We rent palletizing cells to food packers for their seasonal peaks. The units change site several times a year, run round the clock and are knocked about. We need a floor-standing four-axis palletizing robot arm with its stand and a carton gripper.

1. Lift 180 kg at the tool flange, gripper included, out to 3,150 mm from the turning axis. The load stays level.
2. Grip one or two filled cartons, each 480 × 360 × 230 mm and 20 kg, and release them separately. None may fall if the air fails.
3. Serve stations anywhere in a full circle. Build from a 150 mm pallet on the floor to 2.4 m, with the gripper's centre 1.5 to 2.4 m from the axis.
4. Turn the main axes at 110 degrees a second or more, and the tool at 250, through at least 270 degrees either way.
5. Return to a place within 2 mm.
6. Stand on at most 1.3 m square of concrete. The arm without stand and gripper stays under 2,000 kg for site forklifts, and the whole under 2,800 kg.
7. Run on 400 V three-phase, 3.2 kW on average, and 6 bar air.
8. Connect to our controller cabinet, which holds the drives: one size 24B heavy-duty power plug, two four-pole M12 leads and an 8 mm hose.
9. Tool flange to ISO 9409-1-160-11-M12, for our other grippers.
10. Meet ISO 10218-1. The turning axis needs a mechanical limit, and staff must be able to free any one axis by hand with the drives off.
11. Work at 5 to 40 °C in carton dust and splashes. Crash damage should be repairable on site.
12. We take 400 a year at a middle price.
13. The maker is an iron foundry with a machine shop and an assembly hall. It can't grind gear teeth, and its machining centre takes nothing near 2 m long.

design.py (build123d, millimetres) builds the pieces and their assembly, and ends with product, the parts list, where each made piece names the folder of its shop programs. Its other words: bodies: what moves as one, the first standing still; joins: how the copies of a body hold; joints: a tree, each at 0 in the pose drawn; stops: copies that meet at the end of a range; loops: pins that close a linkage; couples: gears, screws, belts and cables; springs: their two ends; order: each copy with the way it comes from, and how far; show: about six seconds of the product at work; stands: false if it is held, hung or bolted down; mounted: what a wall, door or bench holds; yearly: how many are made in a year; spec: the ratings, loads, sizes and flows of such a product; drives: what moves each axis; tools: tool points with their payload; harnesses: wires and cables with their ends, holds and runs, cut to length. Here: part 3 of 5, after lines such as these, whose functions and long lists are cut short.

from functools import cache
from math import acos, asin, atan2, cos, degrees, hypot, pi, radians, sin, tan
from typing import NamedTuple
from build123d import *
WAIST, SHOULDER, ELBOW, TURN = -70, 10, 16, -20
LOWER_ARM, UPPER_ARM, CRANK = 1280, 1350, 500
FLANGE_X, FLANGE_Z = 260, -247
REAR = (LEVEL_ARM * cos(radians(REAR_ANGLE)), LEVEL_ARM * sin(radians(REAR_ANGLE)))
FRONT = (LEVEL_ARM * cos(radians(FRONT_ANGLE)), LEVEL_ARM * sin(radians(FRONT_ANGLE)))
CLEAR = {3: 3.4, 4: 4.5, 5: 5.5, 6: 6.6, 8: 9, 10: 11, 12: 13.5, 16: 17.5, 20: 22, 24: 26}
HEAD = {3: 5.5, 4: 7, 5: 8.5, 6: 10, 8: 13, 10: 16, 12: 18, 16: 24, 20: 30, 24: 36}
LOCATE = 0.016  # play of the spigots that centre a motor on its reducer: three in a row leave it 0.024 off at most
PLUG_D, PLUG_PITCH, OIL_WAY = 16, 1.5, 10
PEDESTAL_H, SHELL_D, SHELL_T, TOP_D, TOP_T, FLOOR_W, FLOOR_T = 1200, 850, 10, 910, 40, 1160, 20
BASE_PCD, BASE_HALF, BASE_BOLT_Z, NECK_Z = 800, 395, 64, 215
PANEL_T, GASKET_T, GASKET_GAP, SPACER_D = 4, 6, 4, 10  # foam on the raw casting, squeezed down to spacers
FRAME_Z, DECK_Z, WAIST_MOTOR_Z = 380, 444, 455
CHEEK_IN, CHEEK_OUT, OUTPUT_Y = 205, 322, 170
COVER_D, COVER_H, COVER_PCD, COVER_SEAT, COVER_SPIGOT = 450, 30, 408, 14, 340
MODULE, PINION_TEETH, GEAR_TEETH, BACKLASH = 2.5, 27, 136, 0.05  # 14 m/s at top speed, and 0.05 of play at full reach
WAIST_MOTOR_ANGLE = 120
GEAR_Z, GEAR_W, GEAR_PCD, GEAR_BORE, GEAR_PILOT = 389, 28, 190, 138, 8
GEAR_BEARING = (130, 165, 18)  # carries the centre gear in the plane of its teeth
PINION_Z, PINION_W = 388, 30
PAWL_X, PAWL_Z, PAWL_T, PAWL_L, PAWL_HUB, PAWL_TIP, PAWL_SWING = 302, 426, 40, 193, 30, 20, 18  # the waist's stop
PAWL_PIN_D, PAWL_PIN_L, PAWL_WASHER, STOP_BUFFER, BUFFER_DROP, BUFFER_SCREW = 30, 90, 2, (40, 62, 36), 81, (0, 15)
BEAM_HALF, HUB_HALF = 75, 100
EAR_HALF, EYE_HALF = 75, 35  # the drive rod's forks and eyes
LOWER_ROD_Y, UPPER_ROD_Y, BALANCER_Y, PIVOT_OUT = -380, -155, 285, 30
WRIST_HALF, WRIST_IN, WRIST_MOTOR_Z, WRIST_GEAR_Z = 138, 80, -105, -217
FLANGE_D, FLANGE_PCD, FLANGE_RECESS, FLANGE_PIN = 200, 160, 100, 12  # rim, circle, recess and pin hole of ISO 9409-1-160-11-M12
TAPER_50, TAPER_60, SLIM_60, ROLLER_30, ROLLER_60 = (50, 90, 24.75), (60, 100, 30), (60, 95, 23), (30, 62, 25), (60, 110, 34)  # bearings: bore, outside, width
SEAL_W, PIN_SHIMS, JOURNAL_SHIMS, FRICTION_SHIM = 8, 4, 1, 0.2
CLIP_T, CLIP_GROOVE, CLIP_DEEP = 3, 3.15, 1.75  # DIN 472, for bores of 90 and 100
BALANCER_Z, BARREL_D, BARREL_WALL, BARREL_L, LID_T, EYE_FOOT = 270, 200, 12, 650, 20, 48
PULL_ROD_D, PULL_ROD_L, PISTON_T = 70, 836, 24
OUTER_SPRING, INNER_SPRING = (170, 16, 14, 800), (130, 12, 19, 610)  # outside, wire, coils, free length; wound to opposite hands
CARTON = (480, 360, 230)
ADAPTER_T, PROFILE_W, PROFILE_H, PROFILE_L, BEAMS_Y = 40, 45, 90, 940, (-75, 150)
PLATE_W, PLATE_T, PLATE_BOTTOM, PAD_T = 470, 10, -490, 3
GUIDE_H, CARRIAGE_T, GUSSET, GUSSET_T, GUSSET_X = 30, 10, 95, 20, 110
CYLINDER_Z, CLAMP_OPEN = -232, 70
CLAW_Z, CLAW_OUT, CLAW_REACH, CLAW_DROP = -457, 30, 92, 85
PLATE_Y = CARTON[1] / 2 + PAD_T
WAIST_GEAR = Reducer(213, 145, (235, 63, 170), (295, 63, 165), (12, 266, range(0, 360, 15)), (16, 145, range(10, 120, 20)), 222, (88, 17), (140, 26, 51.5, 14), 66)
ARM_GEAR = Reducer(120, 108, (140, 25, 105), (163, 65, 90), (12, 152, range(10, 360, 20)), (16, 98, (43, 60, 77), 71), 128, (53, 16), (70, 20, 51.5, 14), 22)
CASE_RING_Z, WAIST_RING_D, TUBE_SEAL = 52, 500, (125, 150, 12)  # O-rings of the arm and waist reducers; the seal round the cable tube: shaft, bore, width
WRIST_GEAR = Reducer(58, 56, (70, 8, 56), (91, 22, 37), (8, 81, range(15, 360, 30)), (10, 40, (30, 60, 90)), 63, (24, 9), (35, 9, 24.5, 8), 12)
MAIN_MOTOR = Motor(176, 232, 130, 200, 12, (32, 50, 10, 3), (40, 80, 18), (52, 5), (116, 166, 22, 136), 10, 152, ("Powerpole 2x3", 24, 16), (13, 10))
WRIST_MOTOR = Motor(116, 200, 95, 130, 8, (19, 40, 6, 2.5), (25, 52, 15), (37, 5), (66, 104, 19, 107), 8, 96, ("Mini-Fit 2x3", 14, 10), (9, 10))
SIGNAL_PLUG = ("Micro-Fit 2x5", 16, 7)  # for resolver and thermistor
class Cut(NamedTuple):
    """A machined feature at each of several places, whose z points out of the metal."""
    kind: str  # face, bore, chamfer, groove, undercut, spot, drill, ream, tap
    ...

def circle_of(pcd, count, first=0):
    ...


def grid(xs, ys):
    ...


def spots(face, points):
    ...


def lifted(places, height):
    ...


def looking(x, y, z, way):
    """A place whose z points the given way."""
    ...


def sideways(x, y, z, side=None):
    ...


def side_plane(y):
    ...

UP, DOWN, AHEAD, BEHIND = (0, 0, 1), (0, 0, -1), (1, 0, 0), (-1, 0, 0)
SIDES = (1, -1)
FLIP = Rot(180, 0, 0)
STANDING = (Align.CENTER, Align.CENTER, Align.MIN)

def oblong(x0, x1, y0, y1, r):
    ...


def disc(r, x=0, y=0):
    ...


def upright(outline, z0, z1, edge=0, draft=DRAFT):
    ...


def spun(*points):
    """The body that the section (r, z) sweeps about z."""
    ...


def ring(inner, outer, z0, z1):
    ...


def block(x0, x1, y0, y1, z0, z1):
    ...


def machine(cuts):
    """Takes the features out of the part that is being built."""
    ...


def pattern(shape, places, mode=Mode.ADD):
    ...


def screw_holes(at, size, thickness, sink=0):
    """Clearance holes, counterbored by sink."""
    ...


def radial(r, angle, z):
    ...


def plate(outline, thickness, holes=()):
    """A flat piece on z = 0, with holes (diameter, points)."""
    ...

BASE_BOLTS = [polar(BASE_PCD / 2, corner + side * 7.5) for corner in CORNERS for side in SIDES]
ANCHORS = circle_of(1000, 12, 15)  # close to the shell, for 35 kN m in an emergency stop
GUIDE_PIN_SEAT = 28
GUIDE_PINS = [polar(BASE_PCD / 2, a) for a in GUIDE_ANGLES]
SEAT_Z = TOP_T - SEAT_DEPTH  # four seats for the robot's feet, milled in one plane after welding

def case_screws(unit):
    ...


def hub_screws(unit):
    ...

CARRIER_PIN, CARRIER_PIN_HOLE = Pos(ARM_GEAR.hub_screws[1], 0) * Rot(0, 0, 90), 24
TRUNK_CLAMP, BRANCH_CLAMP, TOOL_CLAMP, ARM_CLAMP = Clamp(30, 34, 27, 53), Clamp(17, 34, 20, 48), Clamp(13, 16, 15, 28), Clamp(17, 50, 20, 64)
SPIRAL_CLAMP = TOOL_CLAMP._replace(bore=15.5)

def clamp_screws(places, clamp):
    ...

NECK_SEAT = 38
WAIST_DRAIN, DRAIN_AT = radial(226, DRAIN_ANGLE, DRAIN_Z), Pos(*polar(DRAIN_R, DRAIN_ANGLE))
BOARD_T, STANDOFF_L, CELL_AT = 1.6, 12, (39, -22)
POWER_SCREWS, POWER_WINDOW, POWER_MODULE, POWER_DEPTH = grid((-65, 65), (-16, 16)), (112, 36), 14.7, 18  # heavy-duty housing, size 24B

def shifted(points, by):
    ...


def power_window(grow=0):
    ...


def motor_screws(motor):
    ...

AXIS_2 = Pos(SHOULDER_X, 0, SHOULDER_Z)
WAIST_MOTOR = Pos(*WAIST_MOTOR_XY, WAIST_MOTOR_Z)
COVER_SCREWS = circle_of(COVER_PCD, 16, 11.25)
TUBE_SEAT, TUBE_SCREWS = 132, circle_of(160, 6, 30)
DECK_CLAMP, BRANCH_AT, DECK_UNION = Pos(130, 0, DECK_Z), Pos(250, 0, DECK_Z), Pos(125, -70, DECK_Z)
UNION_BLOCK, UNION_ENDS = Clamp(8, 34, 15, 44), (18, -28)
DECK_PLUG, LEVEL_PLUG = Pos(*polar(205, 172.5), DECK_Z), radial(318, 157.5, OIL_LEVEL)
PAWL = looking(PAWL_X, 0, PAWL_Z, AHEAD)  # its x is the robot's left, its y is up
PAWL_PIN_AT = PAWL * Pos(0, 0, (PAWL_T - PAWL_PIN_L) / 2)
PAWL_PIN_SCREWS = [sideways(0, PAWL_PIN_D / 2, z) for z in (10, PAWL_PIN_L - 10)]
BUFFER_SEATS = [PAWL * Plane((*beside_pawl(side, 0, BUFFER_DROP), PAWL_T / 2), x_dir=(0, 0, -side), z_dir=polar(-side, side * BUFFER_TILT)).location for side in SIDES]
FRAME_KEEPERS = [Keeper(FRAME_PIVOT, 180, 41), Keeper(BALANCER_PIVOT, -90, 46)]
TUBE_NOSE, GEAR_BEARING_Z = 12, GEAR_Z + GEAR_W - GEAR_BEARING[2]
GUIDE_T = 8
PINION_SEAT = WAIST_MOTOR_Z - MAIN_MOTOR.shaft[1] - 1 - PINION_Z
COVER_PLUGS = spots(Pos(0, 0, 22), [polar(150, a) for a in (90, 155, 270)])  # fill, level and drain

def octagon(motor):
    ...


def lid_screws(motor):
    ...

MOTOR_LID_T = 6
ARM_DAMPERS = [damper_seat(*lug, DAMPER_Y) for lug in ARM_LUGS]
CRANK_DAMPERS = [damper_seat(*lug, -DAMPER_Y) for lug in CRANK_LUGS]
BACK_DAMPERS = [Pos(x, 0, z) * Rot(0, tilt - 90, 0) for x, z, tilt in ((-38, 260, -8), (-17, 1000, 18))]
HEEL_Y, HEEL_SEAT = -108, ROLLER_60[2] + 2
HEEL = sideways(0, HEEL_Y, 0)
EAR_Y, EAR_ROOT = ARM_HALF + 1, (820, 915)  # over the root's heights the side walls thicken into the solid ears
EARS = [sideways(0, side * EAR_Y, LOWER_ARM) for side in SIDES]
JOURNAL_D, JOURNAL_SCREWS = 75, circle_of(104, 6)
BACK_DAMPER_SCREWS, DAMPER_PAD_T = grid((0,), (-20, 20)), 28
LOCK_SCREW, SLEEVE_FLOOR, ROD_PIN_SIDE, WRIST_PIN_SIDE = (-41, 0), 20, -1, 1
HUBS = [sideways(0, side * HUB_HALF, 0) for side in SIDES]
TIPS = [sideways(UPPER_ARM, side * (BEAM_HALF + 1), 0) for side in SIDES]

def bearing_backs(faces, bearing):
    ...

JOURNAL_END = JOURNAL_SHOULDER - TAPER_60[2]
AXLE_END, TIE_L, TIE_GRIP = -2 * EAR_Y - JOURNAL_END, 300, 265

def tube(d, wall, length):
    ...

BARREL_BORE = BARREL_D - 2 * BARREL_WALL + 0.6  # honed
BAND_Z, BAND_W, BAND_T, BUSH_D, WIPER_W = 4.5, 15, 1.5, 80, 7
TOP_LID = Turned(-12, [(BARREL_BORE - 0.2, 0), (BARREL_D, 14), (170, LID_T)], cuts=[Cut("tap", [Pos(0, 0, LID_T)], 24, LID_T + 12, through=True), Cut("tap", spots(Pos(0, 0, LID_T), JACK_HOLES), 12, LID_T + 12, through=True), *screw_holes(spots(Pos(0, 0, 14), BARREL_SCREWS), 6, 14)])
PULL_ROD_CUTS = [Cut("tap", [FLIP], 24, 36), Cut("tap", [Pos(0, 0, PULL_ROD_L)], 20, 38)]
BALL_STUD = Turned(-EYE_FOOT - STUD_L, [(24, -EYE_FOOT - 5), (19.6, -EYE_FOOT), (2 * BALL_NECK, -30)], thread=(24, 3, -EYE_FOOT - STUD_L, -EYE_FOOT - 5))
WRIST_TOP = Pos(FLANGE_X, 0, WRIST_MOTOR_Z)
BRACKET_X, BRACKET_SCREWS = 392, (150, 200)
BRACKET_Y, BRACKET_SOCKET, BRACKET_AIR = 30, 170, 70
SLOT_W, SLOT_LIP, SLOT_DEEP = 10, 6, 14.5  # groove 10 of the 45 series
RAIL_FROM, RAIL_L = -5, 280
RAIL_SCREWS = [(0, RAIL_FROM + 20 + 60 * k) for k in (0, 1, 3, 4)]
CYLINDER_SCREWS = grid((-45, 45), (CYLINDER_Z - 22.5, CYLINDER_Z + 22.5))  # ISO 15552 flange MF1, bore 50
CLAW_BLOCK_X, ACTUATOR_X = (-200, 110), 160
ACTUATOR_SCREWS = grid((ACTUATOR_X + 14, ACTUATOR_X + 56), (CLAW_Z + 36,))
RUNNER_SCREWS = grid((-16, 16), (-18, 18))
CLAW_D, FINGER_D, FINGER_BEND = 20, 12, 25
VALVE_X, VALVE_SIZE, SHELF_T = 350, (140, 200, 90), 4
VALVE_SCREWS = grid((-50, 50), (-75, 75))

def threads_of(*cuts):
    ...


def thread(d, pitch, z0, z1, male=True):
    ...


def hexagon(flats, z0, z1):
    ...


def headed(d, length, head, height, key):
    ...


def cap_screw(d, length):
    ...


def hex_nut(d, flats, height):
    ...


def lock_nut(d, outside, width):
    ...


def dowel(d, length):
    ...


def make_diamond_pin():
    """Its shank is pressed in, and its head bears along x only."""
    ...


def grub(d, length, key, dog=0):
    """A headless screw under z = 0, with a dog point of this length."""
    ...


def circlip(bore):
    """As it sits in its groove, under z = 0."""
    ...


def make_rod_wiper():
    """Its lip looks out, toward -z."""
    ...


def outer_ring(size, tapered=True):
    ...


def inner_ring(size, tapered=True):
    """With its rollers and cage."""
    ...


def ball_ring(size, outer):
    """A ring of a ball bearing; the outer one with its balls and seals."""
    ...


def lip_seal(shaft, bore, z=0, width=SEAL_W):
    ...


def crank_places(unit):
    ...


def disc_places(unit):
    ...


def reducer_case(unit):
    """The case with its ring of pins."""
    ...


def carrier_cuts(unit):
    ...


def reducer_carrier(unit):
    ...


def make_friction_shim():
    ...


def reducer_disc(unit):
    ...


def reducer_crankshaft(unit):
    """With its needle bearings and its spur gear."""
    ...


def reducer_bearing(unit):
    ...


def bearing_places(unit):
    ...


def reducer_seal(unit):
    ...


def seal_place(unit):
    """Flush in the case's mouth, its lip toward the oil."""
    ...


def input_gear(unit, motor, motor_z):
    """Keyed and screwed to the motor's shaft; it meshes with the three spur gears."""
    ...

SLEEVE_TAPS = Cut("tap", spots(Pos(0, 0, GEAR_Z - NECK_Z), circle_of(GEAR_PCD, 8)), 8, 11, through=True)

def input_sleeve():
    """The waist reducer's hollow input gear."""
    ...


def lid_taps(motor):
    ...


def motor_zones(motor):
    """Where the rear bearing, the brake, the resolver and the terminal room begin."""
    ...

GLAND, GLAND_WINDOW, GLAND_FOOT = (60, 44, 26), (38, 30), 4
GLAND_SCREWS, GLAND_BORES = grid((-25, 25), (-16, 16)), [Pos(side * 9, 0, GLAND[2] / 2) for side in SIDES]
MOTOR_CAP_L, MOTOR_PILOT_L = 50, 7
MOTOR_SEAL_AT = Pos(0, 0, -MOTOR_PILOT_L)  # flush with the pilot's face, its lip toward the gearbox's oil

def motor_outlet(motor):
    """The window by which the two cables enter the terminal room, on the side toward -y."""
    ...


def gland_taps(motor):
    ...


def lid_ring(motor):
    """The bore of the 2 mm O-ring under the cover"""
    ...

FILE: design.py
def centred(size, r):
    return oblong(-size[0] / 2, size[0] / 2, -size[1] / 2, size[1] / 2, r)


def motor_housing(motor):
    (rear, brake, _, _), room, seat, flange = motor_zones(motor), motor.room / 2, motor.bearing[1] / 2, motor.screw + 4
    top, cap, stack = motor.length, motor.length - MOTOR_CAP_L, motor.stator[1] / 2
    with BuildPart() as housing:
        extrude(centred((motor.square, motor.square), 16), flange)
        extrude(octagon(motor), top)
        for z in (flange + 12, cap):  # seams of the end shields
            extrude(Plane.XY.offset(z) * (disc(motor.square) - octagon(motor._replace(square=motor.square - 2))), -1.5, mode=Mode.SUBTRACT)
        add(ring(0, (motor.pilot - LOCATE) / 2, -MOTOR_PILOT_L, 0))
        add(ring(motor.pilot / 2 - 2.4, motor.pilot / 2, -5.5, -1.5), mode=Mode.SUBTRACT)
        pattern(ring(0, HEAD[motor.screw] / 2 + 3, flange, top), spots(Pos(), motor_screws(motor)), Mode.SUBTRACT)
        add(spun((0, -MOTOR_PILOT_L), (motor.bearing[0] / 2 + 0.5, -MOTOR_PILOT_L), (motor.bearing[0] / 2 + 0.5, -1), (seat - 4, -1), (seat - 4, 0), (seat, 0), (seat, motor.stator[2]), (stack, motor.stator[2]), (stack, rear), (seat, rear), (seat, brake), (room, brake),
                 (room, top - 6), (room - 4, top - 6), (room - 4, top), (0, top)), mode=Mode.SUBTRACT)
        add(MOTOR_SEAL_AT * ring(0, motor.seal[0] / 2, 0, motor.seal[1]), mode=Mode.SUBTRACT)
        add(ring(lid_ring(motor) / 2, lid_ring(motor) / 2 + 2.7, top - 1.5, top), mode=Mode.SUBTRACT)
        add(motor_outlet(motor) * upright(centred(GLAND_WINDOW, 5), 0, -22, draft=0), mode=Mode.SUBTRACT)
        machine([*screw_holes(spots(Pos(0, 0, flange), motor_screws(motor)), motor.screw, flange), lid_taps(motor), gland_taps(motor), Cut("drill", [looking(-motor.square / 2, 0, cap + 14, BEHIND)], 6, 4)])
    return housing.part


def motor_stator(motor):
    """The laminations between the two heads of the winding."""
    bore, outside, z0, z1 = motor.stator
    a, b, front, back = bore / 2, outside / 2, z0 + motor.heads, z1 - motor.heads
    return spun((a + 3, z0 + 1), (b - 5, z0 + 1), (b - 5, front), (b, front), (b, back), (b - 5, back), (b - 5, z1), (a + 3, z1), (a + 3, back), (a, back), (a, front), (a + 3, front))


def shaft_tap(motor):
    return Cut("tap", [looking(0, 0, -motor.shaft[1], DOWN)], 10 if motor is MAIN_MOTOR else 6, 22)


def motor_rotor(motor):
    (d, length, key, key_h), r, (bore, _, z0, z1), (rear, _, _, end) = motor.shaft, motor.bearing[0] / 2, motor.stator, motor_zones(motor)
    front, back = z0 + motor.heads, z1 - motor.heads
    with BuildPart() as rotor:
        add(spun((0, -length), (d / 2, -length), (d / 2, -8), (r - 0.04, -8), (r - 0.04, motor.bearing[2] + 0.1), (r + 4, motor.bearing[2] + 0.1), (r + 4, front), (bore / 2 - 1, front), (bore / 2 - 1, back), (r + 4, back), (r + 4, rear - 0.1), (r - 0.04, rear - 0.1), (r - 0.04, end - 2), (0, end - 2)))
        add(block(0, d / 2 + key_h, -key / 2, key / 2, 3 - length, -11))
        machine([shaft_tap(motor)])
    return rotor.part


def motor_bearing(motor):
    return ring(motor.bearing[0] / 2, motor.bearing[1] / 2, 0, motor.bearing[2])


def motor_brake(motor):
    """Magnet, armature and friction disc."""
    (_, z0, z1, _), a, b = motor_zones(motor), motor.bearing[0] / 2 + 0.5, motor.room / 2 - 5
    return spun((a, z0), (b, z0), (b, z0 + 17), (b - 8, z0 + 17), (b - 8, z0 + 23), (b, z0 + 23), (b, z1), (a, z1))


def motor_resolver(motor):
    return ring(motor.bearing[0] / 2 + 0.5, motor.bearing[0] / 2 + 16, *motor_zones(motor)[2:])


def motor_sockets(motor):
    """The mouths of the power and the signal socket, across the terminal room from the window."""
    return [motor_outlet(motor) * Pos(side * motor.square / 9, 0, -0.7 * motor.square) for side in SIDES]


def motor_plug(motor):
    """Both sockets, on a plate that covers the shaft's end"""
    floor = motor_zones(motor)[3]
    with BuildPart() as plug:
        add(ring(0, motor.room / 2 - 5, floor, floor + 1))
        for mouth, (_, width, height) in zip(motor_sockets(motor), (motor.power, SIGNAL_PLUG)):
            add(mouth * block(-width / 2 - 1, width / 2 + 1, floor - mouth.position.Z, height / 2 + 1, -12, 0))
    return plug.part


def motor_gland(motor):
    """Its halves close round the two cables, and its sole is a gasket."""
    with BuildPart() as gland:
        extrude(centred(GLAND, 4), GLAND_FOOT)
        add(upright(centred((GLAND_WINDOW[0] + 4, GLAND_WINDOW[1] + 6), 8), GLAND_FOOT, GLAND[2], 3))
        for bore, d in zip(GLAND_BORES, motor.cables):
            add(bore * ring(0, d / 2, -GLAND[2], GLAND[2]), mode=Mode.SUBTRACT)
        machine(screw_holes(spots(Pos(0, 0, GLAND_FOOT), GLAND_SCREWS), 4, GLAND_FOOT))
    return gland.part


def o_ring(bore, cord):
    with BuildPart() as seal:
        Torus((bore + cord) / 2, cord / 2)
    return seal.part


DAMPER, BACK_DAMPER, DAMPER_SOLE = (30, 62, 42), (50, 146, 32), 6


def damper(size, holes):
    """Its screws lie deeper than it is crushed."""
    x, y, height = size
    with BuildPart() as part:
        add(upright(oblong(-x / 2, x / 2, -y / 2, y / 2, 6), 0, height, 3, draft=1))
        machine(screw_holes(spots(Pos(0, 0, height), holes), 8, height, height - DAMPER_SOLE))
    return part.part


def make_grease_nipple():
    with BuildPart() as nipple:
        add(spun((0, -5.5), (4, -5.5), (4, 3), (2.4, 5), (3.25, 7.5), (2, 10), (0, 10)))
        add(hexagon(9, 0, 3))
    return nipple.part


def make_drain_coupling():
    with BuildPart() as coupling:
        add(spun((0, -14), (8, -14), (8, 0), (11, 0), (11, 24), (15, 24), (15, 42), (0, 42)))
        add(hexagon(24, 0, 12))
    return coupling.part


def clamp_cuts(clamp):
    """The arms' clamps are shut by two screws of their own, and have two more threads in the foot to be fixed by."""
    top = clamp_screws([Pos(0, 0, clamp.top)], clamp)
    if clamp is ARM_CLAMP:
        half = clamp.top - clamp.height
        return [Cut("spot", top, 11, 6), Cut("spot", top, CLEAR[6], half), Cut("tap", lifted(top, -half) + clamp_screws([FLIP], clamp), 6, 14)]
    return screw_holes(top, 6, clamp.top)


def cable_clamp(clamp):
    half, bore = clamp.screws + 8, looking(0, 0, clamp.height, AHEAD)
    with BuildPart() as part:
        extrude(oblong(-12, 12, -half, half, 3), clamp.top)
        add(block(-12, 12, -half, half, clamp.height - 0.5, clamp.height + 0.5) - block(-11, 11, 1 - half, half - 1, 0, clamp.top), mode=Mode.SUBTRACT)  # seam of the halves, drawn shut
        add(bore * ring(0, clamp.bore / 2, -15, 15), mode=Mode.SUBTRACT)
        machine(clamp_cuts(clamp))
    return part.part


def make_deck_union():
    """A block with a fixed push-in port toward +x, and the housing of its swivel toward -x."""
    union, port = UNION_BLOCK, looking(0, 0, UNION_BLOCK.height, AHEAD)
    with BuildPart() as part:
        extrude(centred((20, 2 * union.screws + 14), 3), union.top)
        add(port * spun((0, -18), (9, -18), (9, 0), (7, 0), (7, UNION_ENDS[0]), (0, UNION_ENDS[0])))
        add(port * spun((0, -18), (6.05, -18), (6.05, 0), (3, 0), (3, 10), (union.bore / 2, 10), (union.bore / 2, UNION_ENDS[0]), (0, UNION_ENDS[0])), mode=Mode.SUBTRACT)
        machine(clamp_cuts(union))
    return part.part


def make_deck_swivel():
    """The union's other port, which turns with the hose in a ball bearing; it is drawn standing still"""
    return spun((3, 0), (6, 0), (6, 18.5), (7.5, 18.5), (7.5, -UNION_ENDS[1]), (UNION_BLOCK.bore / 2, -UNION_ENDS[1]), (UNION_BLOCK.bore / 2, 14), (3, 14))


def make_tie_mount():
    """The bundle runs along x, over the bridge."""
    with BuildPart() as base:
        extrude(oblong(-10, 10, -10, 10, 2), 2)
        add(block(-5, 5, -3, 3, 2, 5.5))
        add(block(-3, 3, -3, 3, 2, 4), mode=Mode.SUBTRACT)
    return base.part


def make_power_socket():
    """Bulkhead housing with its frame of six modules; the plate's outer face is z = 0."""
    with BuildPart() as socket:
        add(plate(oblong(-70, 70, -22, 22, 4), 4, [(CLEAR[4], POWER_SCREWS)]))
        extrude(power_window(3), 28)
        extrude(Plane.XY.offset(12) * power_window(), 16, mode=Mode.SUBTRACT)
        extrude(power_window(-1), -POWER_DEPTH)
        pattern(ring(0, 3, -2, 6), [sideways(x, y, 18) for x, y in grid((-36, 36), (-21, 21))])  # pegs for the hood's levers
    return socket.part


def bulkhead(for_air):
    """A round socket or air union with an M20 x 1.5 stem."""
    with BuildPart() as union:
        add(ring(0, 10, -16, 24))
        add(hexagon(25, 0, 6))
        add(spun((0, -16), (3.5, -16), (3.5, 12), (4, 12), (4, 24), (0, 24)) if for_air else ring(4, 6, 14, 24), mode=Mode.SUBTRACT)
    return union.part


def make_t_nut():
    """Lies under the lips of a groove that runs along x; z = 0 at the profile's face."""
    with BuildPart() as nut:
        with BuildSketch(Plane.YZ):
            half = [(4.8, -1), (4.8, -SLOT_LIP), (9.6, -SLOT_LIP), (9.6, -9.6), (7, -12)]
            Polygon(*half[::-1], *((-y, z) for y, z in half), align=None)
        extrude(amount=10, both=True)
        add(ring(0, 4, -13, 0), mode=Mode.SUBTRACT)
    return nut.part


def make_end_cap():
    with BuildPart() as cap:
        extrude(oblong(-PROFILE_W / 2, PROFILE_W / 2, -PROFILE_H / 2, PROFILE_H / 2, 3), 4)
        pattern(ring(0, 5.045, -10, 0), [Pos(0, side * 22.5) for side in SIDES])  # the pegs have crush ribs
    return cap.part


def rail_body(y0, y1, play=0):
    """A size 20 guide rail that hangs under z = 0."""
    w, h = 10 + play, 17.5 + play
    half = [(w, 0), (w, -6), (w - 3, -8), (w - 3, -10), (w, -12), (w, -h)]
    with BuildPart() as rail:
        with BuildSketch(side_plane(y1)):
            Polygon(*half[::-1], *((-x, z) for x, z in half), align=None)
        extrude(amount=y1 - y0)
    return rail.part


def make_guide_rail():
    with BuildPart() as rail:
        add(rail_body(RAIL_FROM, RAIL_FROM + RAIL_L))
        machine(screw_holes([looking(*p, -17.5, DOWN) for p in RAIL_SCREWS], 5, 17.5, 7.5))
    return rail.part


RUNNER_TAPS = Cut("tap", [looking(*p, -GUIDE_H, DOWN) for p in RUNNER_SCREWS], 5, 7.5)


def make_guide_runner():
    with BuildPart() as runner:
        add(block(-22, 22, -38, 38, -GUIDE_H, -4.6))
        add(rail_body(-40, 40, 0.05), mode=Mode.SUBTRACT)
        machine([RUNNER_TAPS])
    return runner.part


CYLINDER_L, CYLINDER_CAP = 278, 44
CYLINDER_FLANGE = 12
CYLINDER_HOLES = screw_holes(spots(FLIP, shifted(CYLINDER_SCREWS, (0, -CYLINDER_Z))), 8, CYLINDER_FLANGE)
CYLINDER_PORTS = [sideways(0, 52, z) for z in (28, CYLINDER_L - 16)]
CYLINDER_SWITCHES = [looking(34, 0, z, AHEAD) for z in (CYLINDER_CAP + 14, CYLINDER_CAP + 14 + CLAMP_OPEN)]
PISTON_ROD_L = 2 * PLATE_Y + PLATE_T


def make_clamp_cylinder():
    """ISO 15552, bore 50, stroke 160, with front flange, flow controls and two switches; the rod leaves toward -z.
    On its closing port, at the rod's end, sits a piloted check valve with a hand vent; a pipe leads to it from the opening port."""
    with BuildPart() as cylinder:
        extrude(oblong(-55, 55, -32, 32, 4), CYLINDER_FLANGE)
        extrude(oblong(-29, 29, -29, 29, 10), CYLINDER_L)
        for z in (CYLINDER_FLANGE, CYLINDER_L - 32):
            extrude(Plane.XY.offset(z) * oblong(-32, 32, -32, 32, 6), 32)
        add(ring(0, 20, -16, 0))
        pattern(ring(0, 7, -22, 0), CYLINDER_PORTS)
        pattern(block(-4, 4, -13, 13, -6, 0), CYLINDER_SWITCHES)
        for z in (28, CYLINDER_L - 16):  # check valve, and the tee for its pilot pipe
            add(block(-38, 8, 30, 46, z - 8, z + 8))
        add(Pos(-34, 39) * ring(0, 2, 28, CYLINDER_L - 16))
        add(looking(-38, 38, 28, BEHIND) * ring(0, 4, -1, 6))  # the vent's button
        add(spun((0, -16), (10.05, -16), (10.05, CYLINDER_CAP), (25, CYLINDER_CAP), (25, CYLINDER_L - 44), (0, CYLINDER_L - 44)), mode=Mode.SUBTRACT)
        machine(CYLINDER_HOLES)
    return cylinder.part


def make_clamp_piston():
    z = CYLINDER_CAP + CLAMP_OPEN
    return spun((0, -PISTON_ROD_L - 30), (8, -PISTON_ROD_L - 30), (8, -PISTON_ROD_L), (10, -PISTON_ROD_L), (10, z), (24.95, z), (24.95, z + 30), (0, z + 30))


def make_claw_actuator():
    """A vane actuator along z from 0, on its foot at x = -CLAW_OUT."""
    with BuildPart() as actuator:
        extrude(oblong(-CLAW_OUT, 27, -27, 27, 6), 70)
        extrude(oblong(-CLAW_OUT, 11 - CLAW_OUT, 0, 45, 2), 70)
        add(spun((0, 0), (15.05, 0), (15.05, 30), (22.05, 30), (22.05, 62), (0, 62)), mode=Mode.SUBTRACT)
        pattern(ring(0, 5, -14, 0), ACTUATOR_PORTS)
        machine(screw_holes([looking(11 - CLAW_OUT, y - CLAW_Z, x - ACTUATOR_X, AHEAD) for x, y in ACTUATOR_SCREWS], 6, 11))
    return actuator.part


ACTUATOR_PORTS = [sideways(12, 40, z) for z in (28, 42)]


def make_claw_vane():
    with BuildPart() as vane:
        add(spun((CLAW_D / 2, -20), (15, -20), (15, 30.1), (22, 30.1), (22, 61.9), (0, 61.9), (0, 25), (CLAW_D / 2, 25)))
        machine([Cut("ream", [looking(15, 0, -10, AHEAD)], 6, 30, through=True)])
    return vane.part


VALVE_TAPS = Cut("tap", spots(FLIP, VALVE_SCREWS), 6, 10)
FITTING_L = 14
VALVE_INLETS = [looking(-VALVE_SIZE[0] / 2 - FITTING_L, y, 18, BEHIND) for y in (8, 24)]  # air, cable
CLAMP_OUTLETS = [[looking(-VALVE_SIZE[0] / 2 - FITTING_L, y + dy, z, BEHIND) for z in (11, 26) for dy in (-8, 8)] for y in (-26, -62)]  # for each zone two hoses and two switches
CLAW_OUTLETS = [[sideways(x + dx, VALVE_SIZE[1] / 2 + FITTING_L, 20) for dx in (-8, 8)] for x in (-30, 30)]


def make_valve_box():
    x, y, z = VALVE_SIZE
    with BuildPart() as box:
        add(upright(oblong(-x / 2, x / 2, -y / 2, y / 2, 8), 0, z - 18, draft=0))
        add(upright(oblong(-x / 2 - 1, x / 2 + 1, -y / 2 - 1, y / 2 + 1, 9), z - 18, z, 3))
        pattern(ring(0, 6, -FITTING_L, 0), sum(CLAMP_OUTLETS + CLAW_OUTLETS, VALVE_INLETS))
        machine([VALVE_TAPS])
    return box.part


def make_carton():
    with BuildPart() as carton:
        Box(*CARTON, align=STANDING)
    return carton.part


def spring_room(spring):
    return tube(spring[0], spring[1], SPRING_L)


def make_outer_spring():
    return spring_room(OUTER_SPRING)


def make_inner_spring():
    return spring_room(INNER_SPRING)


# ======== Where the links stand
BASE = Pos(0, 0, PEDESTAL_H)
FRAME = BASE * Rot(0, 0, WAIST)
HIP = FRAME * AXIS_2
LOWER = HIP * Rot(0, SHOULDER, 0)
LEVER = HIP * Rot(0, ELBOW, 0)
LINK = LOWER * Pos(0, 0, LOWER_ARM) * Rot(0, -SHOULDER, 0)
UPPER = LINK * Rot(0, ELBOW, 0)
WRIST = UPPER * Pos(UPPER_ARM, 0, 0) * Rot(0, -ELBOW, 0)
TOOL = WRIST * Pos(FLANGE_X, 0, FLANGE_Z) * Rot(0, 0, 90 + TURN)
DRIVE_ROD = LEVER * Pos(-CRANK, 0, 0) * Rot(0, SHOULDER - ELBOW, 0)
LOWER_ROD = HIP * Pos(REAR[0], LOWER_ROD_Y, REAR[1]) * Rot(0, SHOULDER, 0)

UPPER_ROD = LINK * Pos(FRONT[0], UPPER_ROD_Y, FRONT[1]) * Rot(0, 90 + ELBOW, 0)
BALANCER_RUN = (LOWER_ARM * sin(radians(SHOULDER)), LOWER_ARM * cos(radians(SHOULDER)) - BALANCER_Z)
BALANCER_L = hypot(*BALANCER_RUN)
BALANCER = HIP * Pos(0, BALANCER_Y, BALANCER_Z) * Rot(0, degrees(atan2(*BALANCER_RUN)), 0)
BARREL_Z = BALANCER_L - EYE_FOOT - LID_T - BARREL_L
PISTON_Z = EYE_FOOT + PULL_ROD_L + 4
SPRING_L = PISTON_Z - BARREL_Z - 6

# ======== The bill of materials
WHITE, BLACK = "#ece6d8 paint", "#141414 paint"
IRON, STEEL, SHAFT, ALU = "ductile iron", "mild steel S235", "alloy steel 42CrMo4", "aluminium 6061-T6"
MADE = [
    (STEEL, BLACK, "Floor plate, Pedestal shell, Pedestal top"),
    (IRON, WHITE, "Base, Frame, Gearbox cover, Lower arm, Crank, Drive rod, Triangular link, Wrist housing"),
    ("aluminium A356", WHITE, "Upper arm"),  # light, as axis 3 has no counterweight; the foundry treats it to T6
    ("cast steel", WHITE, "Rod eye"),
    (STEEL, WHITE, "Lower rod tube, Upper rod tube, Balancer barrel, Balancer bottom, Balancer lid"),
    ("structural steel S355", WHITE, "Stop pawl"),
    (STEEL, "#6f7072 paint", "Base cover, Connector plate, Button cover"),
    (STEEL, "zinc steel", "Hose bracket, Beam brace, Pinion washer"),
    ("rubber NBR", "black rubber", "Friction pad, Button gasket"),
    ("foam", "black rubber", "Cover gasket, Plate gasket, Cable way seal"),  # closed-cell EPDM
    ("acetal (POM)", "#ece6d8 plastic", "Cable guide"),
    # Hobbed last, at 30 HRC, so that no quench warps the teeth; their flanks bear 400 MPa at rated torque and 640 at the peak.
    (SHAFT, "steel", "Centre gear, Waist pinion"),
    (SHAFT, "steel", "Crank journal, Centring ring"),
    (SHAFT, WHITE, "Rod pin, Rod sleeve, Wrist shaft, Wrist sleeve, Link journal, Balancer journal, Pivot pin, Pawl pin, Balancer eye"),
    ("steel C45", "blackened steel", "Tool flange, Balancer piston, Cable tube"),
    ("hardened shaft steel", "chrome", "Pull rod"),
    ("phosphor bronze", "bronze", "Guide bush, Claw bearing"),
    ("spring steel", "blackened steel", "Outer spring, Inner spring"),
    (ALU, WHITE, "Motor cover, Wrist motor cover, Eye cap, Link cap"),
    (ALU, "aluminium", "Adapter plate, Cross bar, Gusset, Carriage plate, Valve shelf"),
    (ALU, "#8b8d8e paint", "Fixed plate, Moving plate"),
    ("aluminium 6063-T6", "aluminium", "Gripper beam"),
    ("stainless steel 304", "stainless steel", "Tray floor, Tray wall, Claw shaft, Claw finger"),
    ("FR4", "green plastic", "Measurement board, Brake release board"),
]
PIECES = {name: {"folder": name.lower().replace(" ", "_"), "material": material, "finish": finish} for material, finish, names in MADE for name in names.split(", ")}
PIECES["Balancer eye"]["threads"] = thread(*BALL_STUD.thread)
PIECES["Balancer lid"]["threads"] = threads_of(*TOP_LID.cuts)
PIECES["Pull rod"]["threads"] = threads_of(*PULL_ROD_CUTS)
BOUGHT, PLACES, BODIES, JOINS, MOTORS = {}, {}, {"base": []}, [], []


def buy(name, sold_as, shape, *sizes, **facts):
    PIECES[name], BOUGHT[name] = {"bought": sold_as, **facts}, (shape, sizes)


def bought(name):
    shape, sizes = BOUGHT[name]
    return shape(*sizes)


def buy_reducer(name, sold_as, unit, grams, finish=WHITE):
    case, carrier, wheel, crankshaft, bearing, seal = grams
    buy(f"{name} reducer case", sold_as, reducer_case, unit, grams=case, finish=finish)
    buy(f"{name} reducer carrier", sold_as, reducer_carrier, unit, grams=carrier, finish=finish, threads=threads_of(*carrier_cuts(unit)))
    buy(f"{name} cycloid disc", sold_as, reducer_disc, unit, grams=wheel, finish="steel")
    buy(f"{name} crankshaft", sold_as, reducer_crankshaft, unit, grams=crankshaft, finish="blackened steel")
    buy(f"{name} main bearing", sold_as, reducer_bearing, unit, grams=bearing, finish="steel")
    buy(f"{name} output seal", sold_as, reducer_seal, unit, grams=seal, finish="black rubber", material="rubber NBR")


def buy_motor(name, sold_as, motor, grams):
    housing, stator, rotor, bearing, brake = grams
    buy(f"{name} housing", sold_as, motor_housing, motor, grams=housing, finish=WHITE, threads=threads_of(lid_taps(motor), gland_taps(motor)))
    buy(f"{name} stator", sold_as, motor_stator, motor, grams=stator, finish="copper")
    buy(f"{name} rotor", sold_as, motor_rotor, motor, grams=rotor, finish="steel", threads=threads_of(shaft_tap(motor)))
    buy(f"{name} bearing", sold_as, motor_bearing, motor, grams=bearing, finish="steel")
    buy(f"{name} shaft seal", sold_as, lip_seal, motor.bearing[0], motor.seal[0], 0, motor.seal[1], grams=8, finish="black rubber", material="rubber FKM")
    buy(f"{name} brake", sold_as, motor_brake, motor, grams=brake, finish="blackened steel")
    buy(f"{name} resolver", sold_as, motor_resolver, motor, grams=200, finish="brass")
    buy(f"{name} plug", sold_as, motor_plug, motor, grams=60, finish="black plastic")
    buy(f"{name} gland", "split cable gland IP67 with gasket, for cables of {} and {}".format(*motor.cables), motor_gland, motor, grams=50, finish="#ece6d8 plastic", material="PA6-GF30")
    buy(f"{name} cover O-ring", f"ORING {lid_ring(motor)}x2", o_ring, lid_ring(motor), 2, material="rubber NBR")
    buy(f"{name} O-ring", f"ORING {motor.pilot - 5}x3", o_ring, motor.pilot - 5, 3, material="rubber NBR")


def buy_bearing(number, kind, size, grams):
    sold_as = f"{kind} roller bearing {number}, {size[0]} x {size[1]} x {size[2]}"
    buy(f"Bearing {number} outer ring", sold_as, outer_ring, size, kind == "tapered", grams=0.4 * grams, finish="steel")
    buy(f"Bearing {number} inner ring", sold_as, inner_ring, size, kind == "tapered", grams=0.6 * grams, finish="steel")


WAIST_RATIO, ARM_RATIO, WRIST_RATIO = 37.34, 192.75, 81
WAIST_UNIT, ARM_UNIT, WRIST_UNIT = (f"cycloidal reducer, size {size}, {ratio}:1, {torque} N m" for size, ratio, torque in (("RV-500C", WAIST_RATIO, 4900), ("RV-500N", ARM_RATIO, 4900), ("RV-60N", WRIST_RATIO, 600)))
ARM_MOTOR_Z = CHEEK_OUT + COVER_H - OUTPUT_Y
buy_reducer("Waist", WAIST_UNIT, WAIST_GEAR, (62000, 58000, 10000, 2500, 1800, 150))
buy_reducer("Arm", ARM_UNIT, ARM_GEAR, (12000, 28000, 4200, 1800, 1200, 80))
buy_reducer("Wrist", WRIST_UNIT, WRIST_GEAR, (2600, 3800, 600, 250, 220, 20))
buy("Waist input gear", WAIST_UNIT, input_sleeve, grams=3500, finish="steel", threads=threads_of(SLEEVE_TAPS))
buy("Arm input gear", ARM_UNIT, input_gear, ARM_GEAR, MAIN_MOTOR, ARM_MOTOR_Z, grams=650, finish="steel")
buy("Wrist input gear", WRIST_UNIT, input_gear, WRIST_GEAR, WRIST_MOTOR, WRIST_MOTOR_Z - WRIST_GEAR_Z, grams=160, finish="steel")
# At 130 degrees a second a main motor turns at 4180 rpm against 376 V; lifting the rated load then takes 21 N m and 14 A, for the second that a move lasts.
buy_motor("Main motor", "AC servo motor 400 V 6 kW at 3000 rpm, 30 N m and 20 A at stall, 80 N m peak, 90 V per 1000 rpm, 4500 rpm at most, with shaft seal, 24 V brake, resolver and thermistor", MAIN_MOTOR, (4700, 10300, 9000, 370, 2800))
buy_motor("Wrist motor", "AC servo motor 400 V 1.8 kW, 7 N m, 5 A, 4500 rpm at most, with shaft seal, 24 V brake, resolver and thermistor", WRIST_MOTOR, (1900, 2900, 1700, 130, 900))
buy_bearing(32210, "tapered", TAPER_50, 620)
buy_bearing(33112, "tapered", TAPER_60, 920)
buy_bearing(32012, "tapered", SLIM_60, 600)
buy_bearing(22206, "sealed spherical", ROLLER_30, 340)
buy_bearing(22212, "sealed C3 spherical", ROLLER_60, 1300)
for name, grams in (("outer", 600), ("inner", 330)):
    buy(f"Bearing 61826 {name} ring", "sealed deep groove ball bearing 61826-2RS, {} x {} x {}".format(*GEAR_BEARING), ball_ring, GEAR_BEARING, name == "outer", grams=grams, finish="steel")
for bore in (TAPER_50[1], TAPER_60[1]):
    buy(f"Circlip {bore}", f"retaining ring for bores DIN 472, {bore} x {CLIP_T}", circlip, bore, grams=0.42 * bore, finish="blackened steel", material="spring steel", flexible=True)
for shaft, bore in ((60, 90), (75, 100), (72, 95)):
    buy(f"Shaft seal {shaft}", f"radial shaft seal {shaft} x {bore} x {SEAL_W}", lip_seal, shaft, bore, grams=40, finish="black rubber", material="rubber NBR")
buy("Tube seal", "radial shaft seal {} x {} x {}".format(*TUBE_SEAL), lip_seal, *TUBE_SEAL[:2], 0, TUBE_SEAL[2], grams=70, finish="black rubber", material="rubber NBR")
buy("Friction shim", f"diamond-coated friction shim {FRICTION_SHIM} thick, for the RV-500N's output face", make_friction_shim, grams=50, finish="nickel", material="steel")
buy("Rod wiper", f"metal-cased rod wiper {PULL_ROD_D} x {BUSH_D} x {WIPER_W}", make_rod_wiper, grams=25, finish="black rubber", material="rubber NBR")
buy("Guide band", f"piston guide strip {BAND_W} x {BAND_T}, bronze-filled PTFE", ring, BARREL_BORE / 2 - 0.1 - BAND_T, BARREL_BORE / 2 - 0.1, 0, BAND_W, grams=40, finish="brown plastic", material="PTFE", flexible=True)
buy("Waist O-ring", f"ORING {WAIST_RING_D}x4", o_ring, WAIST_RING_D, 4, material="rubber NBR")
buy("Drain O-ring", "ORING 15x3", o_ring, 15, 3, material="rubber NBR")
buy("Case O-ring", f"ORING {2 * ARM_GEAR.case[0] - 5}x3", o_ring, 2 * ARM_GEAR.case[0] - 5, 3, material="rubber NBR")
buy("Pin shims", "shim rings DIN 988, 40 x 50", ring, 20.05, 24.95, 0, PIN_SHIMS, grams=22, finish="steel")
buy("Pawl washer", f"support washer DIN 988, {PAWL_PIN_D} x 42 x {PAWL_WASHER}", ring, PAWL_PIN_D / 2 + 0.05, 21, 0, PAWL_WASHER, grams=11, finish="steel")
buy("Journal shims", "shim rings DIN 988, 60 x 75", ring, 30.05, 37.4, 0, JOURNAL_SHIMS, grams=12, finish="steel")
buy("Spacer", f"spacer sleeve 6.4 x {SPACER_D} x {GASKET_GAP}", ring, 3.2, SPACER_D / 2, 0, GASKET_GAP, grams=1.5, finish="zinc steel")
buy("Earth screw", "ISO4762 M6x12", cap_screw, 6, 12, finish="zinc steel")
buy("Earth washer", "serrated contact washer DIN 6798 A 6.4", ring, 3.2, 5.5, 0, 0.7, grams=0.4, finish="zinc steel")
buy("Knurled screw", "knurled thumb screw M4 x 10, head 16 x 10", spun, (0, -10), (2, -10), (2, 0), (8, 0), (8, 10), (0, 10), grams=17, finish="zinc steel", threads=thread(4, 0.7, 0, -10))
buy("Release sign", "self-adhesive sign: prop or sling the arm before you free an axis", plate, oblong(-60, 60, -32, -4, 3), 0.5, grams=3, finish="#f2c400 plastic")
buy("Lock nut KM6", "shaft nut KM6, M30 x 1.5", lock_nut, 30, 45, 7, grams=45, finish="zinc steel", threads=thread(30, 1.5, 0, 7, False))
buy("Lock nut KM12", "shaft nut KM12, M60 x 2", lock_nut, 60, 80, 11, grams=170, finish="zinc steel", threads=thread(60, 2, 0, 11, False))
buy("Cover O-ring", "ORING 359x4", o_ring, 359, 4, material="rubber NBR")
buy("Oil plug", "screw plug M16 x 1.5 with bonded seal", headed, PLUG_D, 14, 24, 6, 8, grams=35, finish=WHITE, threads=thread(PLUG_D, PLUG_PITCH, 0, -14))
buy("Taper plug", "taper screw plug DIN 906, M16 x 1.5", grub, PLUG_D, 10, 8, grams=12, finish="zinc steel", threads=thread(PLUG_D, PLUG_PITCH, 0, -10))
buy("Set screw", "set screw with dog point, ISO 4028, M8 x 20", grub, 8, 20, 4, 4, grams=6, finish="zinc steel", threads=thread(8, 1.25, 0, -16))
buy("Diamond pin", "diamond locating pin 20 x 50", make_diamond_pin, grams=100, finish="steel")
buy("Grease nipple", "grease nipple DIN 71412 A, M8 x 1", make_grease_nipple, grams=4, finish="zinc steel", threads=thread(8, 1, 0, -5.5))
buy("Drain coupling", "oil drain quick coupling M16", make_drain_coupling, grams=150, finish="black plastic", material="steel", threads=thread(PLUG_D, PLUG_PITCH, 0, -14))
for name, size, holes, grams in (("Damper", DAMPER, [(0, 0)], 160), ("Back damper", BACK_DAMPER, BACK_DAMPER_SCREWS, 540), ("Stop buffer", STOP_BUFFER, [BUFFER_SCREW], 200)):
    buy(name, "polyurethane stop buffer {} x {} x {}, 95 Shore A, on a steel sole".format(*size), damper, size, holes, grams=grams, finish="#d9d4c5 plastic")
buy("Base bolt", "socket head cap screw M24 x 100, class 8.8", cap_screw, 24, 100, grams=470, finish="blackened steel", threads=thread(24, 3, 0, -100))
buy("Anchor bolt", "concrete anchor screw 24 x 160", cap_screw, 24, FLOOR_T, grams=240, finish="zinc steel", hosted=True)
for d, length in ((20, 50), (FLANGE_PIN, 40), (6, 30)):
    buy(f"Dowel {d}x{length}", f"ISO2338 {d}x{length}", dowel, d, length)
for name, clamp in (("Trunk", TRUNK_CLAMP), ("Branch", BRANCH_CLAMP), ("Tool", TOOL_CLAMP), ("Spiral", SPIRAL_CLAMP), ("Arm", ARM_CLAMP)):
    buy(f"{name} cable clamp", f"two-part cable clamp with rubber insert and steel sleeves, for bundles of {clamp.bore - 2} to {clamp.bore}", cable_clamp, clamp, grams=60, finish="black plastic", material="PA6-GF30", threads=threads_of(*clamp_cuts(clamp)))
buy("Tie mount", "self-adhesive cable tie mount 20 x 20", make_tie_mount, grams=1, finish="black plastic", material="PA6")
buy("Power socket", "heavy-duty bulkhead socket, size 24B, with screw modules: four of 3 poles 690 V 40 A, one of 4 earths, one of 6 poles 16 A", make_power_socket, grams=480, finish="grey paint")
buy("Signal socket", "M12 bulkhead feed-through, 4 poles, plugged from both sides", bulkhead, False, grams=70, finish="nickel", threads=thread(20, 1.5, 0, -16))
buy("Air union", "push-in bulkhead union for 8 mm hose", bulkhead, True, grams=60, finish="brass", threads=thread(20, 1.5, 0, -16))
ROTARY_UNION = "rotary push-in union for 8 mm hose, with ball bearing, in a block with two fixing holes"
buy("Deck union", ROTARY_UNION, make_deck_union, grams=100, finish="aluminium")
buy("Deck swivel", ROTARY_UNION, make_deck_swivel, grams=20, finish="nickel")
buy("Bulkhead nut", "gland lock nut M20 x 1.5", hex_nut, 20, 24, 4, grams=6, finish="nickel", threads=thread(20, 1.5, 0, 4, False))
buy("Standoff", f"STANDOFF M3x{STANDOFF_L}", ring, 1.5, 2.1, 0, STANDOFF_L)
buy("T-nut", "T-slot nut M8 for groove 10", make_t_nut, grams=20, finish="zinc steel", threads=thread(8, 1.25, -1, -12, False))
buy("Beam end cap", "end cap for profile 45 x 90", make_end_cap, grams=18, finish="black plastic", material="PA6")
buy("Guide rail", "linear guide size 20, 280 long", make_guide_rail, grams=620, finish="steel")
buy("Guide runner", "linear guide size 20, 280 long", make_guide_runner, grams=300, finish="steel", threads=threads_of(RUNNER_TAPS))
CYLINDER, ACTUATOR = "pneumatic cylinder ISO 15552, bore 50, stroke 160, 6 bar, long rod, with piloted check valve and hand vent on its closing port", "pneumatic rotary actuator, 90 degrees, 10 N m at 6 bar"
buy("Clamp cylinder", CYLINDER, make_clamp_cylinder, grams=2400, finish="aluminium")
buy("Clamp piston", CYLINDER, make_clamp_piston, grams=1450, finish="chrome", threads=thread(16, 1.5, -PISTON_ROD_L, -PISTON_ROD_L - 30))
buy("Washer M6", "large plain washer 6.4 x 18 x 1.6", ring, 3.2, 9, 0, 1.6, grams=3, finish="zinc steel")
buy("Nut M16", "self-locking nut DIN 985, M16 x 1.5", hex_nut, 16, 24, 16, grams=34, finish="zinc steel", threads=thread(16, 1.5, 0, 16, False))
buy("Claw actuator", ACTUATOR, make_claw_actuator, grams=600, finish="black paint")
buy("Claw vane", ACTUATOR, make_claw_vane, grams=300, finish="steel")
buy("Valve box", "valve terminal 24 V 8 W in an IP65 box: non-return valve, four bistable 5/2 valves, silencer, pressure switch, inputs", make_valve_box, grams=2400, finish="#e4e8e8 plastic", threads=threads_of(VALVE_TAPS))
buy("Carton", "filled carton 480 x 360 x 230", make_carton, grams=20000, finish="#b08a5c paint", material="card", prop=True)


# ======== Assembly: each call places copies, and gives the step that puts them there
def point(place, *at):
    return [round(v, 3) for v in (place * Pos(*at or (0, 0, 0))).position]


def heading(place, *way):
    return [round(v, 6) for v in (place * Pos(*way or UP)).position - place.position]


def fit(name, body, *places):
    placed = PLACES.setdefault(name, [])
    names = [f"{name}-{len(placed) + k + 1}" for k in range(len(places))]
    placed += places
    BODIES.setdefault(body, []).extend(names)
    return names


def last(name):
    """A piece's newest copy; a copy stands for itself."""
    return f"{name}-{len(PLACES[name])}" if name in PLACES else name


def put(names, place=Pos(), travel=300, way=UP):
    """The step that brings copies in from the given way of a place."""
    return [{"put": names, "from": heading(place, *way), "travel": travel}]


def mount(name, body, place, travel=100, way=UP, join=None):
    """Places and puts one copy, or several from the same side; join is (piece, how)."""
    places = place if isinstance(place, list) else [place]
    names = fit(name, body, *places)
    JOINS.extend([n, last(join[0]), join[1]] for n in names if join)
    return put(names, places[0], travel, way)


def group(name, steps, place=Pos(), travel=300, way=UP):
    steps[0] = {"put": steps[0]["put"]}
    return [{"group": name, "steps": steps}, *put([f"@{name}"], place, travel, way)]


PAINTED_SCREWS = {(12, 20), (12, 35), (4, 12), (5, 12), (10, 30), (6, 25), (8, 22), (12, 120)}


def screws(size, length, body, places, seat=0, travel=0):
    """Class 12.9 at the reducers and through the elbow, else 8.8. Screws, studs and shaft nuts are all set with thread locker, but for the knurled screw, which a hand must loosen."""
    name = f"Screw M{size}x{length}"
    buy(name, f"ISO4762 M{size}x{length}", cap_screw, size, length, finish=WHITE if (size, length) in PAINTED_SCREWS else "zinc steel")
    return mount(name, body, lifted(places, seat), travel or length + 2)


def bearing(number, place, outer, inner, seat=None):
    rings = fit(f"Bearing {number} outer ring", outer, place) + fit(f"Bearing {number} inner ring", inner, place)
    if seat:
        JOINS.append([rings[0], last(seat), "press"])
    return put(rings, place, 60)


def sealed_bearings(number, size, shaft, faces, outer, inner, seat):
    """A tapered roller bearing and its seal under each face."""
    return [step for face in faces for step in bearing(number, face * Pos(0, 0, -SEAL_W - size[2]), outer, inner, seat) + mount(f"Shaft seal {shaft}", outer, face * Pos(0, 0, -SEAL_W), 30, join=(seat, "press"))]


def reducer(name, unit, case, carrier):
    """A reducer but for its input gear; case and carrier are (body, place)."""
    # Its oil, and the liquid gasket on its bolted faces and under the cable tube, are not drawn
    body, place = carrier
    return [*fit(f"{name} reducer case", *case), *fit(f"{name} main bearing", case[0], *(case[1] * p for p in bearing_places(unit))), *fit(f"{name} output seal", case[0], case[1] * seal_place(unit)), *fit(f"{name} reducer carrier", *carrier),
            *fit(f"{name} cycloid disc", body, *(place * p for p in disc_places(unit))), *fit(f"{name} crankshaft", body, *(place * p for p in crank_places(unit)))]


def gear_on_shaft(name, unit, rotor, place, size, length):
    return lambda: mount(f"{name} input gear", rotor, place, 60, DOWN) + screws(size, length, rotor, [place * looking(0, 0, unit.length + size + 2, DOWN)])


def servo(name, motor, body, rotor, place, on_shaft, key=0):
    """A motor with its O-ring and its four screws."""
    parts = [n for part in ("housing", "stator", "brake", "resolver", "plug") for n in fit(f"{name} {part}", body, place)]
    parts += fit(f"{name} bearing", body, place, place * Pos(0, 0, motor_zones(motor)[0])) + fit(f"{name} rotor", rotor, place * Rot(0, 0, key))
    parts += fit(f"{name} shaft seal", body, place * MOTOR_SEAL_AT)
    seal = [{"put": fit(f"{name} O-ring", body, place * Pos(0, 0, -3.5)), "from": heading(place, *DOWN), "travel": 60}]
    MOTORS.append((name, motor, body, place))
    return [*group(f"{rotor} motor", put(parts) + seal + on_shaft(), place, 330), *screws(motor.screw, 35 if motor is MAIN_MOTOR else 22, body, spots(place, motor_screws(motor)), motor.screw + 4)]


def closed_motor(name, motor, body, place):
    """Gland and cover go on once both plugs are in."""
    outlet, top = place * motor_outlet(motor), place * Pos(0, 0, motor.length)
    return [*mount(f"{name} gland", body, outlet, 30),
            {"put": screws(4, 12, body, spots(outlet, GLAND_SCREWS), GLAND_FOOT)[0]["put"], "path": [heading(outlet, 0, 0, 30), heading(place, 0, 0, 150)]},
            *mount(f"{name} cover O-ring", body, top * Pos(0, 0, -0.75), 30),
            *mount("Motor cover" if motor is MAIN_MOTOR else "Wrist motor cover", body, top, 30),
            *screws(4, 12, body, spots(top, lid_screws(motor)), MOTOR_LID_T)]


def clamp_on(name, clamp, body, place, travel=80):
    return mount(f"{name} cable clamp", body, place, travel) + screws(6, clamp.top + 12, body, clamp_screws([place], clamp), clamp.top, travel)


def clamp_inside(body, link, place, wall, *path):
    """A clamp that is shut on the harness, drawn in with it along a path, and screwed on from outside."""
    shut = put(fit("Arm cable clamp", body, link * place)) + screws(6, 20, body, clamp_screws([link * place], ARM_CLAMP), ARM_CLAMP.top - 6)
    name = last("Arm cable clamp").lower()
    return [{"group": name, "steps": shut}, {"put": [f"@{name}"], "path": [heading(link, *move) for move in path]}, *screws(6, 20, body, [link * p * FLIP for p in clamp_screws([place], ARM_CLAMP)], wall - 6)]


def pinned(name, sleeve, body, link, x, half, side):
    """A flanged pin from this side, its sleeve from the other, and their screws."""
    near, far = link * sideways(x, side * half, 0), link * sideways(x, -side * half, 0)
    return [*mount(name, body, near, 2 * half), *screws(8, 22, body, spots(near, [LOCK_SCREW]), 8),
            *group(f"{body} sleeve", mount(sleeve, body, far) + mount("Pin shims", body, far * Pos(0, 0, -SLEEVE_FLOOR - PIN_SHIMS), 70, DOWN), far, 80), *screws(12, 40, body, [far], -5)]


def set_screw(body, link, keeper):
    return mount("Set screw", body, link * keeper.seat * radial(keeper.tip + 20, keeper.angle, -keeper.depth), 45)


def pivot_pins(casting_name, body, link, keepers):
    return [step for k in keepers for step in mount("Pivot pin", body, link * k.seat, join=(casting_name, "press")) + set_screw(body, link, k)]


def taper_plug(body, port):
    return mount("Taper plug", body, port * Pos(0, 0, -1), 30)


def pedestal_steps():
    return [{"put": fit("Floor plate", "base", Pos())},
            *mount("Pedestal shell", "base", Pos(0, 0, FLOOR_T), join=("Floor plate", "weld")),
            *mount("Pedestal top", "base", Pos(0, 0, PEDESTAL_H - SEAT_Z), join=("Pedestal shell", "weld")),
            *mount("Anchor bolt", "base", spots(Pos(0, 0, FLOOR_T), ANCHORS), 170),
            *mount("Dowel 20x50", "base", BASE * Pos(*GUIDE_PINS[0], -GUIDE_PIN_SEAT), join=("Pedestal top", "press")),
            *mount("Diamond pin", "base", BASE * Pos(*GUIDE_PINS[1], -GUIDE_PIN_SEAT), join=("Pedestal top", "press"))]


def waist_steps():
    gear = FRAME * Rot(0, 0, WAIST_MOTOR_ANGLE)
    motor, key = FRAME * WAIST_MOTOR * Rot(0, 0, 90), WAIST_MOTOR_ANGLE + 90 + 180 / PINION_TEETH
    pinion = motor * Rot(0, 0, key) * Pos(0, 0, PINION_Z - WAIST_MOTOR_Z)
    washer = pinion * Pos(0, 0, PINION_SEAT) * FLIP
    on_shaft = lambda: mount("Waist pinion", "waist rotor", pinion, 60, DOWN) + mount("Pinion washer", "waist rotor", washer, 30) + screws(10, 25, "waist rotor", [washer], 5)
    gearbox = [*put(reducer("Waist", WAIST_GEAR, ("frame", FRAME * Pos(0, 0, NECK_Z)), ("base", BASE * Pos(0, 0, NECK_Z))) + fit("Waist input gear", "waist input", gear * Pos(0, 0, NECK_Z))),
               *mount("Waist O-ring", "frame", FRAME * Pos(0, 0, FRAME_Z - 1.55), 40),
               *mount("Drain O-ring", "base", BASE * DRAIN_AT * Pos(0, 0, NECK_Z + 1.15), 20, DOWN),
               *group("centre gear", mount("Centre gear", "waist input", gear * Pos(0, 0, GEAR_Z)) + bearing(61826, gear * Pos(0, 0, GEAR_BEARING_Z), "waist input", "frame", "Centre gear"), travel=100),
               *screws(8, 30, "waist input", spots(gear, circle_of(GEAR_PCD, 8)), GEAR_Z + GEAR_W - 9)]
    stand = [*mount("Frame", "frame", FRAME),
             *pivot_pins("Frame", "frame", FRAME, FRAME_KEEPERS),
             *mount("Cable tube", "frame", FRAME * Pos(0, 0, WAIST_MOTOR_Z), 300, join=("Frame", "press")),
             *dampers("frame", FRAME, BUFFER_SEATS, "Stop buffer", [BUFFER_SCREW]),
             *group("waist gearbox", gearbox, way=DOWN),
             *screws(12, 120, "frame", [FRAME * looking(*p, NECK_Z + WAIST_GEAR.flange[1], DOWN) for p in case_screws(WAIST_GEAR)]),
             *mount("Tube seal", "base", BASE * Pos(0, 0, NECK_Z + TUBE_SEAL[2]) * FLIP, 40, join=("Waist reducer carrier", "press")),  # over the tube's nose, its lip toward the oil
             *mount("Base", "base", BASE, 200, DOWN),
             *screws(16, 65, "base", [BASE * looking(*p, NECK_Z - NECK_SEAT, DOWN) for p in hub_screws(WAIST_GEAR)])]
    pawl = mount("Stop pawl", "stop pawl", FRAME * PAWL) + mount("Pawl pin", "frame", FRAME * PAWL_PIN_AT)
    pawl += [step for face in (FLIP, Pos(0, 0, PAWL_T)) for step in mount("Pawl washer", "frame", FRAME * PAWL * face * Pos(0, 0, 0.3), 40)]
    return [*group("stand", stand),
            *({"put": fit("Base bolt", "base", *spots(BASE * Pos(0, 0, BASE_BOLT_Z), pair)), "path": [[0, 0, 255], [0, round(pair[0][1]), 0]]} for pair in zip(BASE_BOLTS[::2], BASE_BOLTS[1::2])),
            *mount("Cable guide", "frame", FRAME * Pos(0, 0, WAIST_MOTOR_Z)),
            *mount("Washer M6", "frame", lifted(spots(FRAME, TUBE_SCREWS), WAIST_MOTOR_Z + GUIDE_T), 20),
            *screws(6, 20, "frame", PLACES["Washer M6"], 1.6),
            *mount("Oil plug", "frame", FRAME * DECK_PLUG * Pos(0, 0, -1), 30),
            *taper_plug("frame", FRAME * LEVEL_PLUG),
            *taper_plug("base", BASE * WAIST_DRAIN),
            *servo("Main motor", MAIN_MOTOR, "frame", "waist rotor", motor, on_shaft, key),
            *group("stop pawl", pawl, travel=250),
            *screws(6, 35, "frame", [FRAME * PAWL_PIN_AT * p for p in PAWL_PIN_SCREWS], -7),
            *put(fit("Deck union", "frame", FRAME * DECK_UNION) + fit("Deck swivel", "frame", FRAME * DECK_UNION * looking(0, 0, UNION_BLOCK.height, BEHIND)), travel=100),
            *screws(6, 55, "frame", clamp_screws([FRAME * DECK_UNION], UNION_BLOCK), UNION_BLOCK.top)]


def dampers(body, link, seats, name="Damper", holes=((0, 0),)):
    return [step for seat in seats for step in mount(name, body, link * seat, 30) + screws(8, 20, body, spots(link * seat, holes), DAMPER_SOLE, 60)]


def shoulder_motor(side):
    return HIP * sideways(0, side * (CHEEK_OUT + COVER_H), 0) * Rot(0, 0, 90 + 90 * side)


def shoulder_steps():
    crank = [*mount("Crank", "crank", LEVER), *mount("Crank journal", "crank", LEVER * sideways(0, 0, 0, 1), 120, DOWN, ("Crank", "press")), *dampers("crank", LEVER, CRANK_DAMPERS)]
    rod = mount("Drive rod", "drive rod", DRIVE_ROD)
    for z, link in ((0, "crank"), (LOWER_ARM, "upper arm")):
        rod += sealed_bearings(32210, TAPER_50, 60, [DRIVE_ROD * sideways(0, side * EYE_HALF, z) for side in SIDES], "drive rod", link, "Drive rod")
    arm = [*mount("Lower arm", "lower arm", LOWER),
           *dampers("lower arm", LOWER, ARM_DAMPERS),
           *dampers("lower arm", LOWER, BACK_DAMPERS, "Back damper", BACK_DAMPER_SCREWS),
           *bearing(22212, LOWER * HEEL * Pos(0, 0, -HEEL_SEAT), "lower arm", "crank"),
           *group("crank", crank, HIP * HEEL, 400),
           *group("drive rod", rod, LEVER, 300, BEHIND),
           *pinned("Rod pin", "Rod sleeve", "crank", LEVER, -CRANK, EAR_HALF, ROD_PIN_SIDE)]
    JOINS.append([last("Bearing 22212 inner ring"), "Crank journal-1", "press"])
    steps = group("lower arm and crank", arm, HIP * Rot(0, 30, 0), 900)
    for side, link, turned_to, rotor in ((1, "lower arm", LOWER, "shoulder rotor"), (-1, "crank", LEVER, "elbow rotor")):
        gear, carrier, motor = HIP * sideways(0, side * OUTPUT_Y, 0), turned_to * sideways(0, side * OUTPUT_Y, 0), shoulder_motor(side)
        cover = motor * Pos(0, 0, -COVER_H)
        unit = put(reducer("Arm", ARM_GEAR, ("frame", gear), (link, carrier))) + mount("Case O-ring", "frame", gear * Pos(0, 0, CASE_RING_Z), 70, DOWN)
        unit += mount("Diamond pin", link, carrier * Pos(0, 0, GUIDE_PIN_SEAT) * FLIP * CARRIER_PIN, 40, join=("Arm reducer carrier", "press"))
        steps += [*mount("Friction shim", link, carrier * Pos(0, 0, -FRICTION_SHIM), 200),
                  *group(f"{link} reducer", unit, gear, 200),
                  *screws(12, 40, "frame", spots(gear, case_screws(ARM_GEAR)), ARM_GEAR.flange[2]),
                  *screws(16, 120, link, spots(carrier, hub_screws(ARM_GEAR)), ARM_GEAR.length - 16),
                  *group(f"{link} gearbox cover", mount("Gearbox cover", "frame", cover) + mount("Cover O-ring", "frame", cover * Pos(0, 0, 1.55), 30, DOWN), cover, 100),
                  *screws(12, 35, "frame", spots(cover, COVER_SCREWS), COVER_SEAT),
                  *mount("Oil plug", "frame", [cover * p for p in COVER_PLUGS[:2]], 30),
                  *mount("Drain coupling", "frame", cover * COVER_PLUGS[2], 30),
                  *servo("Main motor", MAIN_MOTOR, "frame", rotor, motor, gear_on_shaft("Arm", ARM_GEAR, rotor, motor * Pos(0, 0, -ARM_MOTOR_Z), 10, 30))]
    return steps


def elbow_steps():
    arm = [*mount("Upper arm", "upper arm", UPPER),
           *(step for faces, size in ((HUBS, TAPER_60), (TIPS, TAPER_50)) for back in bearing_backs(faces, size) for step in mount(f"Circlip {size[1]}", "upper arm", UPPER * back, 70, join=("Upper arm", "snap"))),
           *sealed_bearings(33112, TAPER_60, 75, [UPPER * p for p in HUBS], "upper arm", "lower arm", "Upper arm"),
           *sealed_bearings(32210, TAPER_50, 60, [UPPER * p for p in TIPS], "upper arm", "wrist", "Upper arm")]
    steps = group("upper arm", arm, LOWER, 400)
    for name, ear in zip(("Balancer journal", "Link journal"), EARS):
        shimmed = mount(name, "lower arm", LOWER * ear) + mount("Journal shims", "lower arm", LOWER * ear * Pos(0, 0, HUB_HALF - SEAL_W - EAR_Y), 50, DOWN)
        steps += group(name.lower(), shimmed, LOWER * ear, 100) + screws(10, 30, "lower arm", spots(LOWER * ear, JOURNAL_SCREWS), 9)
    steps += screws(20, TIE_L, "lower arm", [LOWER * EARS[1]], JOURNAL_END + TIE_GRIP, TIE_L + 40)
    return steps + pinned("Rod pin", "Rod sleeve", "upper arm", UPPER, -CRANK, EAR_HALF, ROD_PIN_SIDE)


WRIST_DRIVE = WRIST * WRIST_TOP * Rot(0, 0, 180)
BRACKET_PORTS = [WRIST * sideways(BRACKET_X + 55, BRACKET_Y, z) for z in (BRACKET_SOCKET, BRACKET_AIR)]


def through_wall(name, body, place, wall):
    return mount(name, body, place, 30) + mount("Bulkhead nut", body, place * Pos(0, 0, -wall) * FLIP, 20)
